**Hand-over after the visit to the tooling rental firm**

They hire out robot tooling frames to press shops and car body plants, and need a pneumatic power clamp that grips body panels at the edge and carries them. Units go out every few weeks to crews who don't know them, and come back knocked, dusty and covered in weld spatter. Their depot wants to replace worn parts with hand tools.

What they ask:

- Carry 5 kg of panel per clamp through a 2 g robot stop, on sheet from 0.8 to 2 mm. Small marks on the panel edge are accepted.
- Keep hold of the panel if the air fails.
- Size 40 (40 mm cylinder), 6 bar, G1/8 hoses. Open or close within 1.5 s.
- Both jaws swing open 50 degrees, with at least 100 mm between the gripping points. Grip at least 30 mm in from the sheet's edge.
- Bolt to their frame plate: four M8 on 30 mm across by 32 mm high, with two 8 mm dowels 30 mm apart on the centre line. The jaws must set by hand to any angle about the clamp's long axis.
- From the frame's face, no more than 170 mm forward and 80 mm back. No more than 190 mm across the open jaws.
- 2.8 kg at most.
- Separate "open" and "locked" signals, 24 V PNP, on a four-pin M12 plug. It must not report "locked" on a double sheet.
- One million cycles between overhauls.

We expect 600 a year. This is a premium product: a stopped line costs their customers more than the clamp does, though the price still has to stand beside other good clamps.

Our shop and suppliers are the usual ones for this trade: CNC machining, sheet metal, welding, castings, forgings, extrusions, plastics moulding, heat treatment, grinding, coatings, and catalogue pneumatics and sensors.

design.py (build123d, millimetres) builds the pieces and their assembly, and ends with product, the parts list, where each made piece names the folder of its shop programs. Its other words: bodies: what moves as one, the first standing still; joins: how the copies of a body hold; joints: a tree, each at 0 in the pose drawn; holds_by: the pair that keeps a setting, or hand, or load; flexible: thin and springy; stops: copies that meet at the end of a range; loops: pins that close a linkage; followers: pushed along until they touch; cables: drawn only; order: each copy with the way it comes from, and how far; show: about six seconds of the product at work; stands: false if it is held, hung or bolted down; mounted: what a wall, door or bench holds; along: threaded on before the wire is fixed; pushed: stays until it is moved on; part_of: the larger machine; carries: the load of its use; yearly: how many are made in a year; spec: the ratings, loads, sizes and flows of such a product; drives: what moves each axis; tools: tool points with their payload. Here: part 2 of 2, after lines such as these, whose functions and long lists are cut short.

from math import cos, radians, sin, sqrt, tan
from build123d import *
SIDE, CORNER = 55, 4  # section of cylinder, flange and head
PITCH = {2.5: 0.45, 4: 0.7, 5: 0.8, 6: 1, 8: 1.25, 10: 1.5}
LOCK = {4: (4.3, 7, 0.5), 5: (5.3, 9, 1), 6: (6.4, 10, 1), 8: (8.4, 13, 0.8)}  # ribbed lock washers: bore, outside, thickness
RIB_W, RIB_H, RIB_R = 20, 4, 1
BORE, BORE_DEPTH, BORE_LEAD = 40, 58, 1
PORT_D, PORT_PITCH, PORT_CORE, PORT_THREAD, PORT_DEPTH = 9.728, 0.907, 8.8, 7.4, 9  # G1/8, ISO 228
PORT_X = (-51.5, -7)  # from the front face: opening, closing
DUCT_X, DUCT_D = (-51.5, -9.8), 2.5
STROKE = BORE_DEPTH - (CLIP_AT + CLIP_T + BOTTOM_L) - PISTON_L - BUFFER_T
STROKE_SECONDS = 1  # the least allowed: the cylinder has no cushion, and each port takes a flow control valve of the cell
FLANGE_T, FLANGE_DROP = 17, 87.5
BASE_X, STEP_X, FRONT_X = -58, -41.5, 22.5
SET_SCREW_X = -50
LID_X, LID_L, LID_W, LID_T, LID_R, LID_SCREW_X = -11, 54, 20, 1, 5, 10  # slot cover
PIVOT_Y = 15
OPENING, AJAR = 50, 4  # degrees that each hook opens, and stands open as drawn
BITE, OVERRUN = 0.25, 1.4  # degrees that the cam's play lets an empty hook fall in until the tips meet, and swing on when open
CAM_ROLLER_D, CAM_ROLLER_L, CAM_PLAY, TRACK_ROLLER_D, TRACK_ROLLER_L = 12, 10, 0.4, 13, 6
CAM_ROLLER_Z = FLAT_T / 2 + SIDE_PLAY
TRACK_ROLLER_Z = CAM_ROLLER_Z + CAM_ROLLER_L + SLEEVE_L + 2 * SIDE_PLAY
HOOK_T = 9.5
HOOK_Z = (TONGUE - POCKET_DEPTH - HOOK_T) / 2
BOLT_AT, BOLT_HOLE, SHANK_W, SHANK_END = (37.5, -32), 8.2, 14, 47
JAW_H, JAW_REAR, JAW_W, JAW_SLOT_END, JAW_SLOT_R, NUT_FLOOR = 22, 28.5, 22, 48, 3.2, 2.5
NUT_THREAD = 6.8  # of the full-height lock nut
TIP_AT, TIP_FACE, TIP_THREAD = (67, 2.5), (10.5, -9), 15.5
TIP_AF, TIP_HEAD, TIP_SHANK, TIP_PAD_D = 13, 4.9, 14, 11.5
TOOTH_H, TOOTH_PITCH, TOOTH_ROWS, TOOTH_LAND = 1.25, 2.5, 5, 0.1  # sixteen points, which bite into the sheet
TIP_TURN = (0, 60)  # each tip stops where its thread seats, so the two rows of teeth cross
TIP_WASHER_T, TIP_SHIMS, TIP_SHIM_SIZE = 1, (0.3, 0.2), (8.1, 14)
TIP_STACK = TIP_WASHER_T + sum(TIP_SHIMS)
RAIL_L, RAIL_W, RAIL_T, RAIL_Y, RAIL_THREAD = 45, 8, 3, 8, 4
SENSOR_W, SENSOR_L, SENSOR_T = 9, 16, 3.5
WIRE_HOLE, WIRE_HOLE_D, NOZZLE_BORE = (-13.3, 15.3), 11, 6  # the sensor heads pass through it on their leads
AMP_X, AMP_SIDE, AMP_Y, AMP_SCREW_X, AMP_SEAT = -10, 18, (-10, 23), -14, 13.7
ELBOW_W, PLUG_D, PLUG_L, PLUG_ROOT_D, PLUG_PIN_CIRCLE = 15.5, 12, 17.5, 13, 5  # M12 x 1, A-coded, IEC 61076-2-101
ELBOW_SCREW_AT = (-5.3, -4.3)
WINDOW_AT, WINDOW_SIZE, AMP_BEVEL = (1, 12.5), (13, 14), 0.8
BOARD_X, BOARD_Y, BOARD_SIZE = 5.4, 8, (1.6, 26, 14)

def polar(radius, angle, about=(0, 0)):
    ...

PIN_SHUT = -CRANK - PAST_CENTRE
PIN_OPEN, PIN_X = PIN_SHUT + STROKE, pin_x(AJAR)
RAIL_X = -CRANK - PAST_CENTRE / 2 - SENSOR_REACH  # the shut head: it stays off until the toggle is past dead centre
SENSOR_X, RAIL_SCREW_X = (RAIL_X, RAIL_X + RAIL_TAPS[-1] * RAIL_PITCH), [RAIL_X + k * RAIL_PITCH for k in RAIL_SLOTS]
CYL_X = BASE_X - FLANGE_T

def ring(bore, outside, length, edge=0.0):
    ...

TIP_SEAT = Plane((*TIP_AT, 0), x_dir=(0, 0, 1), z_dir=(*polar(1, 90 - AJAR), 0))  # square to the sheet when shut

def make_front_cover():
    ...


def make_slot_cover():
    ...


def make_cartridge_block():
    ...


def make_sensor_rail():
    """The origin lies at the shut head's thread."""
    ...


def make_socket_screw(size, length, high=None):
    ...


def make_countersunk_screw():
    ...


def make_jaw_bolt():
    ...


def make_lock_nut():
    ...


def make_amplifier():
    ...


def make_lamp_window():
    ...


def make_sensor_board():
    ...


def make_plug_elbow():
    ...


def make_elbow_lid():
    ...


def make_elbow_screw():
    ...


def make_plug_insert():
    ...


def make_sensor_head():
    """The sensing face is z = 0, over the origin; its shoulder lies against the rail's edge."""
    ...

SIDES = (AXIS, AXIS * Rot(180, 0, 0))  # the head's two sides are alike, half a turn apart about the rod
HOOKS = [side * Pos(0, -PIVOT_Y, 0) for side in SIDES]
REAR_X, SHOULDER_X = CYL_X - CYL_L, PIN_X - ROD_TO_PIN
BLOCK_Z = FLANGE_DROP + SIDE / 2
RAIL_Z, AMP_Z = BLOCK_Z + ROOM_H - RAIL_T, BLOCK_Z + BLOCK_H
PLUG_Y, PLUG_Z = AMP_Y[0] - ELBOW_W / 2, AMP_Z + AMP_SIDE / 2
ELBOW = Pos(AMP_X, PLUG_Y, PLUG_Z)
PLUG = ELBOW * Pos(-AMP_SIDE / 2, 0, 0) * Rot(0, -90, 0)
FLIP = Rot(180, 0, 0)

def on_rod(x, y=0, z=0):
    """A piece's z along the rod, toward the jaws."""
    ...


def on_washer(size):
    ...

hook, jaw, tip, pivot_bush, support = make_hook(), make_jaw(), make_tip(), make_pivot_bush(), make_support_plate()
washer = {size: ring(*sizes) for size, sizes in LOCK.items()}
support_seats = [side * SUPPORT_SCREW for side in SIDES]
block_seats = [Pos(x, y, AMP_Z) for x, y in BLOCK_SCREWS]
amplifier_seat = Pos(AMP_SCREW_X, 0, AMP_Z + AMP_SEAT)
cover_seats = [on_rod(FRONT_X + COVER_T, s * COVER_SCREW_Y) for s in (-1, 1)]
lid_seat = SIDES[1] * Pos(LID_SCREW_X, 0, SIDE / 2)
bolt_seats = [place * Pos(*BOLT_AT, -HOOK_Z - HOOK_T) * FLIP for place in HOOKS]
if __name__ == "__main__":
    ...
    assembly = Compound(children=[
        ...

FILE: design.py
        *[place * on_washer(5) * make_socket_screw(5, 10, 3.5) for place in support_seats],  # Support screw
        on_rod(FRONT_X) * make_front_cover(),  # Front cover-1
        SIDES[1] * Pos(0, 0, SIDE / 2 - LID_T) * make_slot_cover(),  # Slot cover-1
        *[place * washer[4] for place in [*cover_seats, lid_seat]],  # Lock washer 4
        *[place * on_washer(4) * make_socket_screw(4, 16) for place in cover_seats],  # Front cover screw
        lid_seat * on_washer(4) * make_socket_screw(4, 6),  # Slot cover screw-1
        *[place * Pos(0, 0, -HOOK_Z - HOOK_T) * hook for place in HOOKS],  # Hook
        *[place * Pos(0, 0, -HOOK_Z - HOOK_T) * pivot_bush for place in HOOKS],  # Pivot bush
        *[place * jaw for place in HOOKS],  # Jaw
        *[place * washer[8] for place in bolt_seats],  # Lock washer 8
        *[place * on_washer(8) * make_jaw_bolt() for place in bolt_seats],  # Jaw bolt
        *[place * Pos(*BOLT_AT, NUT_FLOOR) * make_lock_nut() for place in HOOKS],  # Jaw nut
        *[place * TIP_SEAT.location * ring(*TIP_SHIM_SIZE, TIP_SHIMS[0]) for place in HOOKS],  # Thick tip shim
        *[place * TIP_SEAT.offset(TIP_SHIMS[0]).location * ring(*TIP_SHIM_SIZE, TIP_SHIMS[1]) for place in HOOKS],  # Thin tip shim
        *[place * TIP_SEAT.offset(sum(TIP_SHIMS)).location * ring(*TIP_SHIM_SIZE, TIP_WASHER_T) for place in HOOKS],  # Tip washer
        *[place * TIP_SEAT.offset(TIP_STACK).location * Rot(0, 0, turn) * tip for place, turn in zip(HOOKS, TIP_TURN)],  # Tip
        Pos(0, 0, BLOCK_Z) * make_cartridge_block(),  # Cartridge block-1
        *[place * on_washer(5) * make_socket_screw(5, 25) for place in block_seats],  # Cartridge screw
        Pos(RAIL_X, RAIL_Y, RAIL_Z) * make_sensor_rail(),  # Sensor rail-1
        *[Pos(x, RAIL_Y, RAIL_Z) * FLIP * make_socket_screw(2.5, 6) for x in RAIL_SCREW_X],  # Rail screw
        *[Pos(x, 0, RAIL_Z - SENSOR_T) * make_sensor_head() for x in SENSOR_X],  # Sensor head
        *[Pos(x, RAIL_Y, RAIL_Z - SENSOR_T) * FLIP * make_countersunk_screw() for x in SENSOR_X],  # Sensor head screw
        Pos(AMP_X, 0, AMP_Z) * make_amplifier(),  # Sensor amplifier-1
        Pos(AMP_X, 0, AMP_Z + AMP_SIDE) * Pos(*WINDOW_AT) * make_lamp_window(),  # Lamp window-1
        Pos(AMP_X + BOARD_X, BOARD_Y, PLUG_Z) * make_sensor_board(),  # Sensor board-1
        amplifier_seat * on_washer(5) * make_socket_screw(5, 20),  # Amplifier screw-1
        ELBOW * make_plug_elbow(),  # Plug elbow-1
        ELBOW * Pos(0, 0, AMP_SIDE / 2 - 1.3) * make_elbow_lid(),  # Elbow lid-1
        ELBOW * Pos(ELBOW_SCREW_AT[0], 1.5 - ELBOW_W / 2, ELBOW_SCREW_AT[1]) * Rot(90, 0, 0) * make_elbow_screw(),  # Elbow screw-1
        PLUG * make_plug_insert(),  # Plug insert-1
        *[PLUG * Pos(*polar(PLUG_PIN_CIRCLE / 2, 45 + 90 * k)) * ring(0, 1, PLUG_L - 2.5, 0.2) for k in range(4)],  # Plug pin
    ])


def copies(name, *numbers):
    return [f"{name}-{n}" for n in numbers]


def put(names, way=None, travel=30):
    step = {"put": [names] if isinstance(names, str) else names}
    return {**step, "from": way, "travel": travel} if way else step


def made(folder, material, finish):
    return {"folder": folder, "material": material, "finish": finish}


def male(size, length):
    return [{"male": True, "d": size, "pitch": PITCH[size], "from": [0, 0, 0], "to": [0, 0, -length]}]


def sensor_part(material, finish, grams):
    return {"bought": "inductive clamp sensor, two heads, amplifier and M12 plug, 10-30 V DC, 2 x PNP 100 mA, IP67",
            "material": material, "finish": finish, "grams": grams}


def head_lead(x, side):
    """From a sensor head's far end, along the lane behind the rail and away from the cross pin, up through the block to the board."""
    riser, lane, z = WIRE_HOLE[0] + 0.7 * side, WIRE_HOLE[1] + 1.5, RAIL_Z - SENSOR_T / 2
    return {"d": 1.2, "finish": "black rubber", "through": [
        ["head", [x, RAIL_Y + RAIL_W / 2, z], [0, 1, 0]], ["head", [x - 5 * side, lane, z], [-side, 0, 0]],
        ["head", [riser + 4.5 * side, lane, z], [-side, 0, 0]], ["head", [riser, lane, z + 4.5], [0, 0, 1]],
        ["head", [riser, lane, AMP_Z], [0, 0, 1]], ["head", [AMP_X + BOARD_X, lane, PLUG_Z - side], [1, 0, 0]]]}


def plug_lead(angle, colour):
    """From the board's edge to one pin of the plug."""
    y, z = polar(PLUG_PIN_CIRCLE / 2, angle)
    return {"d": 0.9, "finish": f"{colour} plastic", "through": [
        ["head", [AMP_X + BOARD_X, BOARD_Y - BOARD_SIZE[1] / 2, PLUG_Z + z + y / 3], [0, -1, 0]],
        ["head", [AMP_X - 3, PLUG_Y + y, PLUG_Z + z], [-1, 0, 0]], ["head", [AMP_X - AMP_SIDE / 2, PLUG_Y + y, PLUG_Z + z], [-1, 0, 0]]]}


AHEAD, BEHIND, NEAR, FAR, ABOVE, BELOW = [1, 0, 0], [-1, 0, 0], [0, -1, 0], [0, 1, 0], [0, 0, 1], [0, 0, -1]
BLACK, ZINC, ALU, STEEL = "blackened steel", "zinc steel", "aluminium", "steel"
SHUT, OPEN, SWING = PIN_SHUT - PIN_X, PIN_OPEN - PIN_X, [-AJAR - BITE, OPENING - AJAR + OVERRUN]
TIP_WAYS = [list(Plane(place * TIP_SEAT.location).z_dir) for place in HOOKS]
TIP_POINTS = [list((place * TIP_SEAT.offset(TIP_STACK + TIP_HEAD + TOOTH_H).location).position) for place in HOOKS]
PULL, PUSH, BAR = 633, 754, 6  # newtons of the piston, shutting and opening; air pressure
GRIP = 1600  # newtons: the most that the piston forces through dead centre, on a sheet 0.5 too thick; shimmed right, the tips hold 270 to 390
CAM_MIDDLE, TRACK_MIDDLE = CAM_ROLLER_Z + CAM_ROLLER_L / 2, TRACK_ROLLER_Z + TRACK_ROLLER_L / 2
ROLLERS = {"lower cam roller": ("Cam", 1, -CAM_MIDDLE), "upper cam roller": ("Cam", 2, CAM_MIDDLE),
           "upper track roller": ("Track", 1, TRACK_MIDDLE), "lower track roller": ("Track", 2, -TRACK_MIDDLE)}
UNDER_TIP = ("Thick tip shim", "Thin tip shim", "Tip washer")


def hook_body(n):
    return [f"{name}-{n}" for name in ("Hook", "Pivot bush", "Jaw", "Lock washer 8", "Jaw bolt", "Jaw nut", *UNDER_TIP, "Tip")]


def roller_steps(kind, n, way):
    """The needles are stuck into the roller with grease, round a plug that the cross pin pushes out."""
    group = f"{kind.lower()} roller {n}"
    return [{"group": group, "steps": [put(f"{kind} roller-{n}"), put(f"{kind} needles-{n}", way)]}, put(f"@{group}", way)]


def side_steps(n, half, way, back):
    """One side of the head: hook, rollers and housing half. The upper side (1) takes the far hook (2)."""
    other, screws = 3 - n, range(4 * n - 3, 4 * n + 1)
    return [
        *roller_steps("Cam", other, way),
        {"group": f"hook {other}", "steps": [put(f"Hook-{other}"), put(f"Pivot bush-{other}", back)]}, put(f"@hook {other}", way),
        put(f"Spacer sleeve-{2 * n - 1}", way), *roller_steps("Track", n, way), put(f"Spacer sleeve-{2 * n}", way),
        put(f"Pin clip-{n}", BEHIND, 12),
        {"group": f"half {n}", "steps": [put(half), put(f"Support plate-{n}", back), put(f"Lock washer 5-{8 + n}", (NEAR, FAR)[n - 1]),
                                         put(f"Support screw-{n}", (NEAR, FAR)[n - 1])]},
        put(f"@half {n}", way), put(copies("Lock washer 5", *screws), way), put(copies("Housing screw", *screws), way)]


def jaw_steps(n, way, back):
    """The jaw is pressed outward, onto the flanks that carry the grip, while its class 10.9 bolt is tightened to 35 N m."""
    return [
        {"group": f"jaw {n}", "steps": [put(f"Jaw-{n}"), *[put(f"{name}-{n}", TIP_WAYS[n - 1]) for name in (*UNDER_TIP, "Tip")]]},
        put(f"@jaw {n}", way, 80), put(f"Jaw nut-{n}", way, 70), put(f"Lock washer 8-{n}", back, 80), put(f"Jaw bolt-{n}", back, 110)]


product = {
    "name": "Pneumatic sheet gripper, size 40, 2 x 50 degrees",
    "yearly": 600,
    "pieces": {
        "Cylinder housing": made("cylinder_housing", "aluminium 6061-T6", ALU),
        "Cylinder bottom": made("cylinder_bottom", "aluminium 6061-T6", ALU),
        "Piston": made("piston", "aluminium 6061-T6", ALU),
        "Piston washer": made("piston_washer", "free-cutting steel 11SMnPb30", BLACK),
        "Piston rod": made("piston_rod", "alloy steel 42CrMo4", "chrome"),
        "Buffer": made("buffer", "TPU", "#c9a23c plastic"),
        "Flange": made("flange", "aluminium 6061-T6", ALU),
        "Long bush": made("long_bush", "alloy steel 42CrMo4", BLACK),
        "Clamping plate": made("clamping_plate", "alloy steel 42CrMo4", BLACK),
        "Base body": made("base_body", "aluminium 7075-T6", ALU),
        "Upper housing half": made("upper_half", "aluminium 7075-T6", ALU),
        "Lower housing half": made("lower_half", "aluminium 7075-T6", ALU),
        "Support plate": made("support_plate", "case-hardening steel 16MnCr5", STEEL),
        "Cross pin": made("cross_pin", "bearing steel 100Cr6", STEEL),
        "Cam roller": made("cam_roller", "bearing steel 100Cr6", STEEL),
        "Track roller": made("track_roller", "bearing steel 100Cr6", STEEL),
        "Spacer sleeve": made("spacer_sleeve", "alloy steel 42CrMo4", STEEL),
        "Hook": made("hook", "case-hardening steel 16MnCr5", BLACK),
        "Pivot bush": made("pivot_bush", "phosphor bronze", "bronze"),
        "Jaw": {**made("jaw", "alloy steel 42CrMo4", BLACK),
                "threads": [{"male": False, "d": 8, "pitch": PITCH[8], "from": list(TIP_SEAT.origin), "to": list(TIP_SEAT.offset(-TIP_THREAD).origin)}]},
        "Tip": {**made("tip", "case-hardening steel 16MnCr5", "copper"), "threads": male(8, TIP_SHANK)},
        "Front cover": made("front_cover", "aluminium 5052-H32", "#37393c paint"),
        "Slot cover": made("slot_cover", "steel DC01", BLACK),
        "Cartridge block": made("cartridge_block", "aluminium 6061-T6", ALU),
        "Sensor rail": made("sensor_rail", "steel DC01", BLACK),
        "Bush liner": {"bought": "thin-walled wrapped bush, PTFE on bronze mesh, 16 x 17 x 5", "material": "bronze", "finish": "bronze", "grams": 1},
        "Wiper seal": {"bought": "pneumatic rod seal and wiper 16 x 23 x 6", "material": "TPU", "finish": "#2f7d5b plastic", "grams": 1.5},
        "Piston seal": {"bought": "double-lip pneumatic piston seal 40 x 33 x 2.8, NBR", "material": "rubber NBR", "finish": "black rubber", "grams": 1.5},
        "Guide band": {"bought": "split piston guide ring 40 x 37 x 3.8", "material": "PTFE", "finish": "#6b5a45 plastic", "grams": 1.5, "flexible": True},
        "Bottom O-ring": {"bought": "ORING 36x2", "material": "rubber NBR"},
        "Rod O-ring": {"bought": "ORING 10x1.5", "material": "rubber NBR"},
        "Circlip": {"bought": "internal circlip DIN 472 45 x 2", "material": "spring steel", "finish": BLACK, "grams": 8, "flexible": True},
        "Port plug": {"bought": "ribbed pull-tab protective plug G1/8", "material": "LDPE", "finish": "#d9d4ca plastic", "grams": 0.7},
        "Piston shim": {"bought": "shim washer DIN 988 10 x 16 x 1", "material": "steel", "finish": STEEL, "grams": 1},
        **{name: {"bought": f"shim washer DIN 988 8 x 14 x {thick}", "material": "steel", "finish": BLACK}
           for name, thick in zip(UNDER_TIP, (*TIP_SHIMS, TIP_WASHER_T))},
        "Cam needles": {"bought": "row of 23 needle rollers DIN 5402 1 x 9.8, greased", "material": "bearing steel 100Cr6", "finish": STEEL, "grams": 1.4},
        "Track needles": {"bought": "row of 23 needle rollers DIN 5402 1 x 5.8, greased", "material": "bearing steel 100Cr6", "finish": STEEL, "grams": 0.8},
        "Pin clip": {"bought": "DIN6799 5"},
        "Piston nut": {"bought": "ISO4035 M10"},
        "Pivot pin": {"bought": "hardened and ground dowel pin ISO 8734 8 x 28", "material": "bearing steel 100Cr6", "finish": STEEL, "grams": 11},
        "Dowel": {"bought": "ISO2338 5x14"},
        "Set screw": {"bought": "cone-point set screw DIN 914 M8 x 12", "material": "steel", "finish": BLACK, "grams": 3.4, "threads": male(8, 9)},
        "Support screw": {"bought": "low-head socket screw DIN 7984 M5 x 10", "material": "steel", "finish": BLACK, "grams": 2.8, "threads": male(5, 10)},
        "Cylinder screw": {"bought": "ISO4762 M6x70", "finish": BLACK},
        "Housing screw": {"bought": "ISO4762 M5x16", "finish": BLACK},
        "Cartridge screw": {"bought": "ISO4762 M5x25", "finish": BLACK},
        "Amplifier screw": {"bought": "ISO4762 M5x20", "finish": ZINC},
        "Front cover screw": {"bought": "ISO4762 M4x16", "finish": BLACK},
        "Slot cover screw": {"bought": "ISO4762 M4x6", "finish": BLACK},
        "Rail screw": {"bought": "ISO4762 M2.5x6"},
        "Sensor head screw": {"bought": "ISO10642 M2.5x6"},
        "Jaw bolt": {"bought": "ISO4017 M8x30", "finish": BLACK},
        "Jaw nut": {"bought": "nylon lock nut ISO 7040 M8, class 10", "material": "steel", "finish": ZINC,
                    "threads": [{"male": False, "d": 8, "pitch": PITCH[8], "from": [0, 0, 0], "to": [0, 0, NUT_THREAD]}]},
        **{f"Lock washer {size}": {"bought": f"ribbed lock washer {bore} x {outside} x {thick}", "material": "spring steel", "finish": BLACK}
           for size, (bore, outside, thick) in LOCK.items()},
        "Sensor amplifier": sensor_part("PBT-GF30", "#242426 plastic", 12),
        "Lamp window": sensor_part("PC", "#0d1512 plastic", 0.4),
        "Sensor board": sensor_part("FR4", "green plastic", 2),
        "Plug elbow": sensor_part("PBT-GF30", "#8f9598 plastic", 8),
        "Elbow lid": sensor_part("PBT-GF30", "#2c2c2e plastic", 0.3),
        "Elbow screw": sensor_part("steel", ZINC, 0.3),
        "Plug insert": sensor_part("PBT-GF30", "black plastic", 1.3),
        "Plug pin": sensor_part("brass", "gold", 0.1),
        "Sensor head": sensor_part("PBT-GF30", "black plastic", 2),
    },
    "bodies": {
        "frame": ["Flange-1"],
        "head": [*[f"{name}-1" for name in ("Base body", "Upper housing half", "Lower housing half", "Front cover", "Slot cover",
                                            "Slot cover screw", "Cartridge block", "Sensor rail", "Sensor amplifier", "Lamp window",
                                            "Sensor board", "Amplifier screw", "Plug elbow", "Elbow lid", "Elbow screw", "Plug insert")],
                 *[f"{name}-{n}" for n in (1, 2) for name in ("Set screw", "Pivot pin", "Dowel", "Support plate", "Support screw",
                                                              "Front cover screw", "Cartridge screw", "Rail screw", "Sensor head", "Sensor head screw")],
                 *copies("Housing screw", *range(1, 9)), *copies("Lock washer 5", *range(1, 14)), *copies("Lock washer 4", 1, 2, 3),
                 *copies("Plug pin", 1, 2, 3, 4)],
        "piston": [*[f"{name}-1" for name in ("Piston rod", "Buffer", "Piston shim", "Rod O-ring", "Piston", "Piston seal", "Guide band",
                                              "Piston washer", "Piston nut", "Cross pin")],
                   *copies("Spacer sleeve", 1, 2, 3, 4), *copies("Pin clip", 1, 2)],
        **{name: [f"{kind} roller-{n}", f"{kind} needles-{n}"] for name, (kind, n, _) in ROLLERS.items()},
        "near hook": hook_body(1),
        "far hook": hook_body(2),
    },
    "joins": [
        ["Long bush-1", "Flange-1", "press"], ["Bush liner-1", "Cylinder housing-1", "press"],
        ["Buffer-1", "Piston rod-1", "press"],  # the buffer is stretched on and captive
        *[[clip, "Cross pin-1", "snap"] for clip in copies("Pin clip", 1, 2)],
        *[[f"{pin}-{n}", "Base body-1", "press"] for n in (1, 2) for pin in ("Pivot pin", "Dowel")],
        *[[f"Pivot bush-{n}", f"Hook-{n}", "press"] for n in (1, 2)],
        *[[f"Port plug-{n}", "Cylinder housing-1", "press"] for n in (1, 2)],
        ["Piston nut-1", "Piston rod-1", "glue"],  # thread locker, here and below
        *[[f"{screw}-{n}", into, "glue"] for n in (1, 2) for screw, into in (
            ("Set screw", "Base body-1"), ("Rail screw", "Cartridge block-1"), ("Sensor head screw", "Sensor rail-1"))],
    ],
    "joints": [
        {"name": "swivel", "type": "hinge", "on": "frame", "moves": "head", "at": [SET_SCREW_X, 0, FLANGE_DROP], "axis": AHEAD,
         "holds_by": ["Set screw-1", "Long bush-1"]},  # both set screws lock it at 15 N m, and are slackened to turn it
        {"name": "piston", "type": "turn-slide", "on": "frame", "moves": "piston", "at": [SHOULDER_X, 0, FLANGE_DROP], "axis": AHEAD,
         "range": {"slide": [SHUT, OPEN]}},  # it turns only with the head
        {"name": "near jaw", "type": "hinge", "on": "head", "moves": "near hook", "at": [0, -PIVOT_Y, FLANGE_DROP - HOOK_Z - HOOK_T / 2],
         "axis": BELOW, "range": SWING},
        {"name": "far jaw", "type": "hinge", "on": "head", "moves": "far hook", "at": [0, PIVOT_Y, FLANGE_DROP + HOOK_Z + HOOK_T / 2],
         "axis": ABOVE, "range": SWING},
        *[{"name": name, "type": "hinge", "on": "piston", "moves": name, "at": [PIN_X, 0, FLANGE_DROP + z], "axis": ABOVE}
          for name, (_, _, z) in ROLLERS.items()],
    ],
    "loops": [{"type": "slot", "between": ["head", "upper track roller"], "at": [PIN_X, 0, FLANGE_DROP + TRACK_MIDDLE],
               "axis": ABOVE, "along": AHEAD}],  # the lower roller runs in its track likewise
    "followers": [{"joint": "near jaw", "between": ["Hook-1", "Cam roller-1"], "pushed": True},
                  {"joint": "far jaw", "between": ["Hook-2", "Cam roller-2"], "pushed": True}],
    "stops": [{"joint": "piston.slide", "at": SHUT, "between": ["Piston-1", "Cylinder bottom-1"]},
              {"joint": "piston.slide", "at": OPEN, "between": ["Buffer-1", "Cylinder housing-1"]}],
    # A cylinder has no peak: it pulls with the first force and pushes with the second, for any time
    "drives": [{"joint": "piston.slide", "by": ["Cylinder housing-1", "Piston-1"], "rated": PULL, "peak": PUSH, "speed": STROKE / STROKE_SECONDS}],
    "tools": [{"on": "Tip-1", "at": TIP_POINTS[0], "payload_kg": 5}],
    # Supply: one rail, 24 V DC (10 to 30) from the cell's controller, 0.25 A at most: plug pin 1 (brown) plus, pin 3 (blue) minus.
    # Sensor head 1 (shut and locked): its two-core lead to the board, PNP output of 100 mA on pin 2 (white), red lamp.
    # Sensor head 2 (open): its two-core lead to the board, PNP output of 100 mA on pin 4 (black), yellow lamp.
    # Cylinder: air at 6 bar from the cell's 5/2 valve; the front port shuts, the rear port opens. The stop circuit is the cell's.
    "cables": [head_lead(SENSOR_X[0], -1), head_lead(SENSOR_X[1], 1),
               *[plug_lead(angle, colour) for angle, colour in ((-45, "brown"), (-135, "white"), (135, "blue"), (45, "black"))]],
    "order": [
        put("Flange-1"),
        {"group": "bush", "steps": [put("Long bush-1"), put("Clamping plate-1", BELOW, 40)]},
        put("@bush", BEHIND, 40),
        {"group": "cylinder", "steps": [put("Cylinder housing-1"), put("Bush liner-1", AHEAD), put("Wiper seal-1", AHEAD)]},
        put("@cylinder", BEHIND), put(copies("Lock washer 6", 1, 2, 3, 4), BEHIND), put(copies("Cylinder screw", 1, 2, 3, 4), BEHIND, 90),
        put("Base body-1", AHEAD), put("Set screw-1", ABOVE), put("Set screw-2", BELOW, 80),
        {"group": "piston", "steps": [put("Piston-1"), put("Piston seal-1", AHEAD), put("Guide band-1", BEHIND), put("Rod O-ring-1", AHEAD)]},
        {"group": "rod", "steps": [put("Piston rod-1"), put("Buffer-1", BEHIND), put("Piston shim-1", BEHIND), put("@piston", BEHIND),
                                   put("Piston washer-1", BEHIND), put("Piston nut-1", BEHIND)]},
        put("@rod", BEHIND, 140),
        {"group": "bottom", "steps": [put("Cylinder bottom-1"), put("Bottom O-ring-1", AHEAD)]},
        put("@bottom", BEHIND), put("Circlip-1", BEHIND),
        put("Cross pin-1", ABOVE, 60), put(["Pivot pin-2", "Dowel-1"], ABOVE, 40), put(["Pivot pin-1", "Dowel-2"], BELOW, 40),
        *side_steps(2, "Lower housing half-1", BELOW, ABOVE),
        *side_steps(1, "Upper housing half-1", ABOVE, BELOW),
        put("Slot cover-1", BELOW), put("Lock washer 4-3", BELOW), put("Slot cover screw-1", BELOW),
        put("Front cover-1", AHEAD), put(copies("Lock washer 4", 1, 2), AHEAD), put(copies("Front cover screw", 1, 2), AHEAD, 45),
        # The tips go in dry, at 15 N m. After a locking stroke on a gauge block the gap is measured, and shims are changed with the jaws open
        *jaw_steps(1, ABOVE, BELOW),
        *jaw_steps(2, BELOW, ABOVE),
        {"group": "cartridge", "steps": [
            put("Cartridge block-1"),
            # The sensor heads hang on their leads and go through the block ahead of the amplifier
            put(["Sensor amplifier-1", "Lamp window-1", "Sensor board-1", "Plug elbow-1", "Elbow lid-1", "Elbow screw-1", "Plug insert-1",
                 *copies("Plug pin", 1, 2, 3, 4)], ABOVE),
            put("Lock washer 5-13", ABOVE), put("Amplifier screw-1", ABOVE),
            put("Sensor rail-1", BELOW), put(copies("Rail screw", 1, 2), BELOW),
            put(copies("Sensor head", 1, 2), BELOW), put(copies("Sensor head screw", 1, 2), BELOW)]},
        put("@cartridge", ABOVE), put(copies("Lock washer 5", 11, 12), ABOVE), put(copies("Cartridge screw", 1, 2), ABOVE, 50),
        put(copies("Port plug", 1, 2), NEAR, 40),
    ],
    "show": [{"move": {"piston.slide": OPEN}, "seconds": 1}, {"move": {"piston.slide": SHUT}, "seconds": 1.2}, {"move": {"swivel": 45}, "seconds": 0.8},
             {"move": {"piston.slide": OPEN}, "seconds": 1.1}, {"move": {"piston.slide": SHUT}, "seconds": 1.1}, {"move": {"swivel": 0}, "seconds": 0.8}],
    "carries": [{"on": ["Tip-1", "Tip-2"], "newtons": 50}],
    "stands": False,
    "mounted": ["Flange-1"],
    "part_of": "robot tooling frame for body panels",
    "spec": {
        "grams": 2100,
        "volts": 24,
        "mates": [["Cylinder housing-1", "G1/8"], ["Jaw-1", "M8"]],
        "work": [{"drive": "piston.slide", "by": "fluid", "out": jaw, "travel": 50, "rated": PULL} for jaw in ("near jaw", "far jaw")],
        "flows": [{"of": "air", "bar": BAR, "bore": 2, "in": [CYL_X + port, PORT_THREAD - SIDE / 2 - RIB_H, FLANGE_DROP],
                   "out": [CYL_X + duct, 1.5 - BORE / 2, FLANGE_DROP]} for port, duct in zip(PORT_X, DUCT_X)],
        "loads": [{"in": "Cylinder housing-1", "bar": BAR},
                  *[{"on": f"Tip-{n + 1}", "newtons": GRIP, "way": [-v for v in TIP_WAYS[n]], "at": TIP_POINTS[n]} for n in (0, 1)]],
    },
}
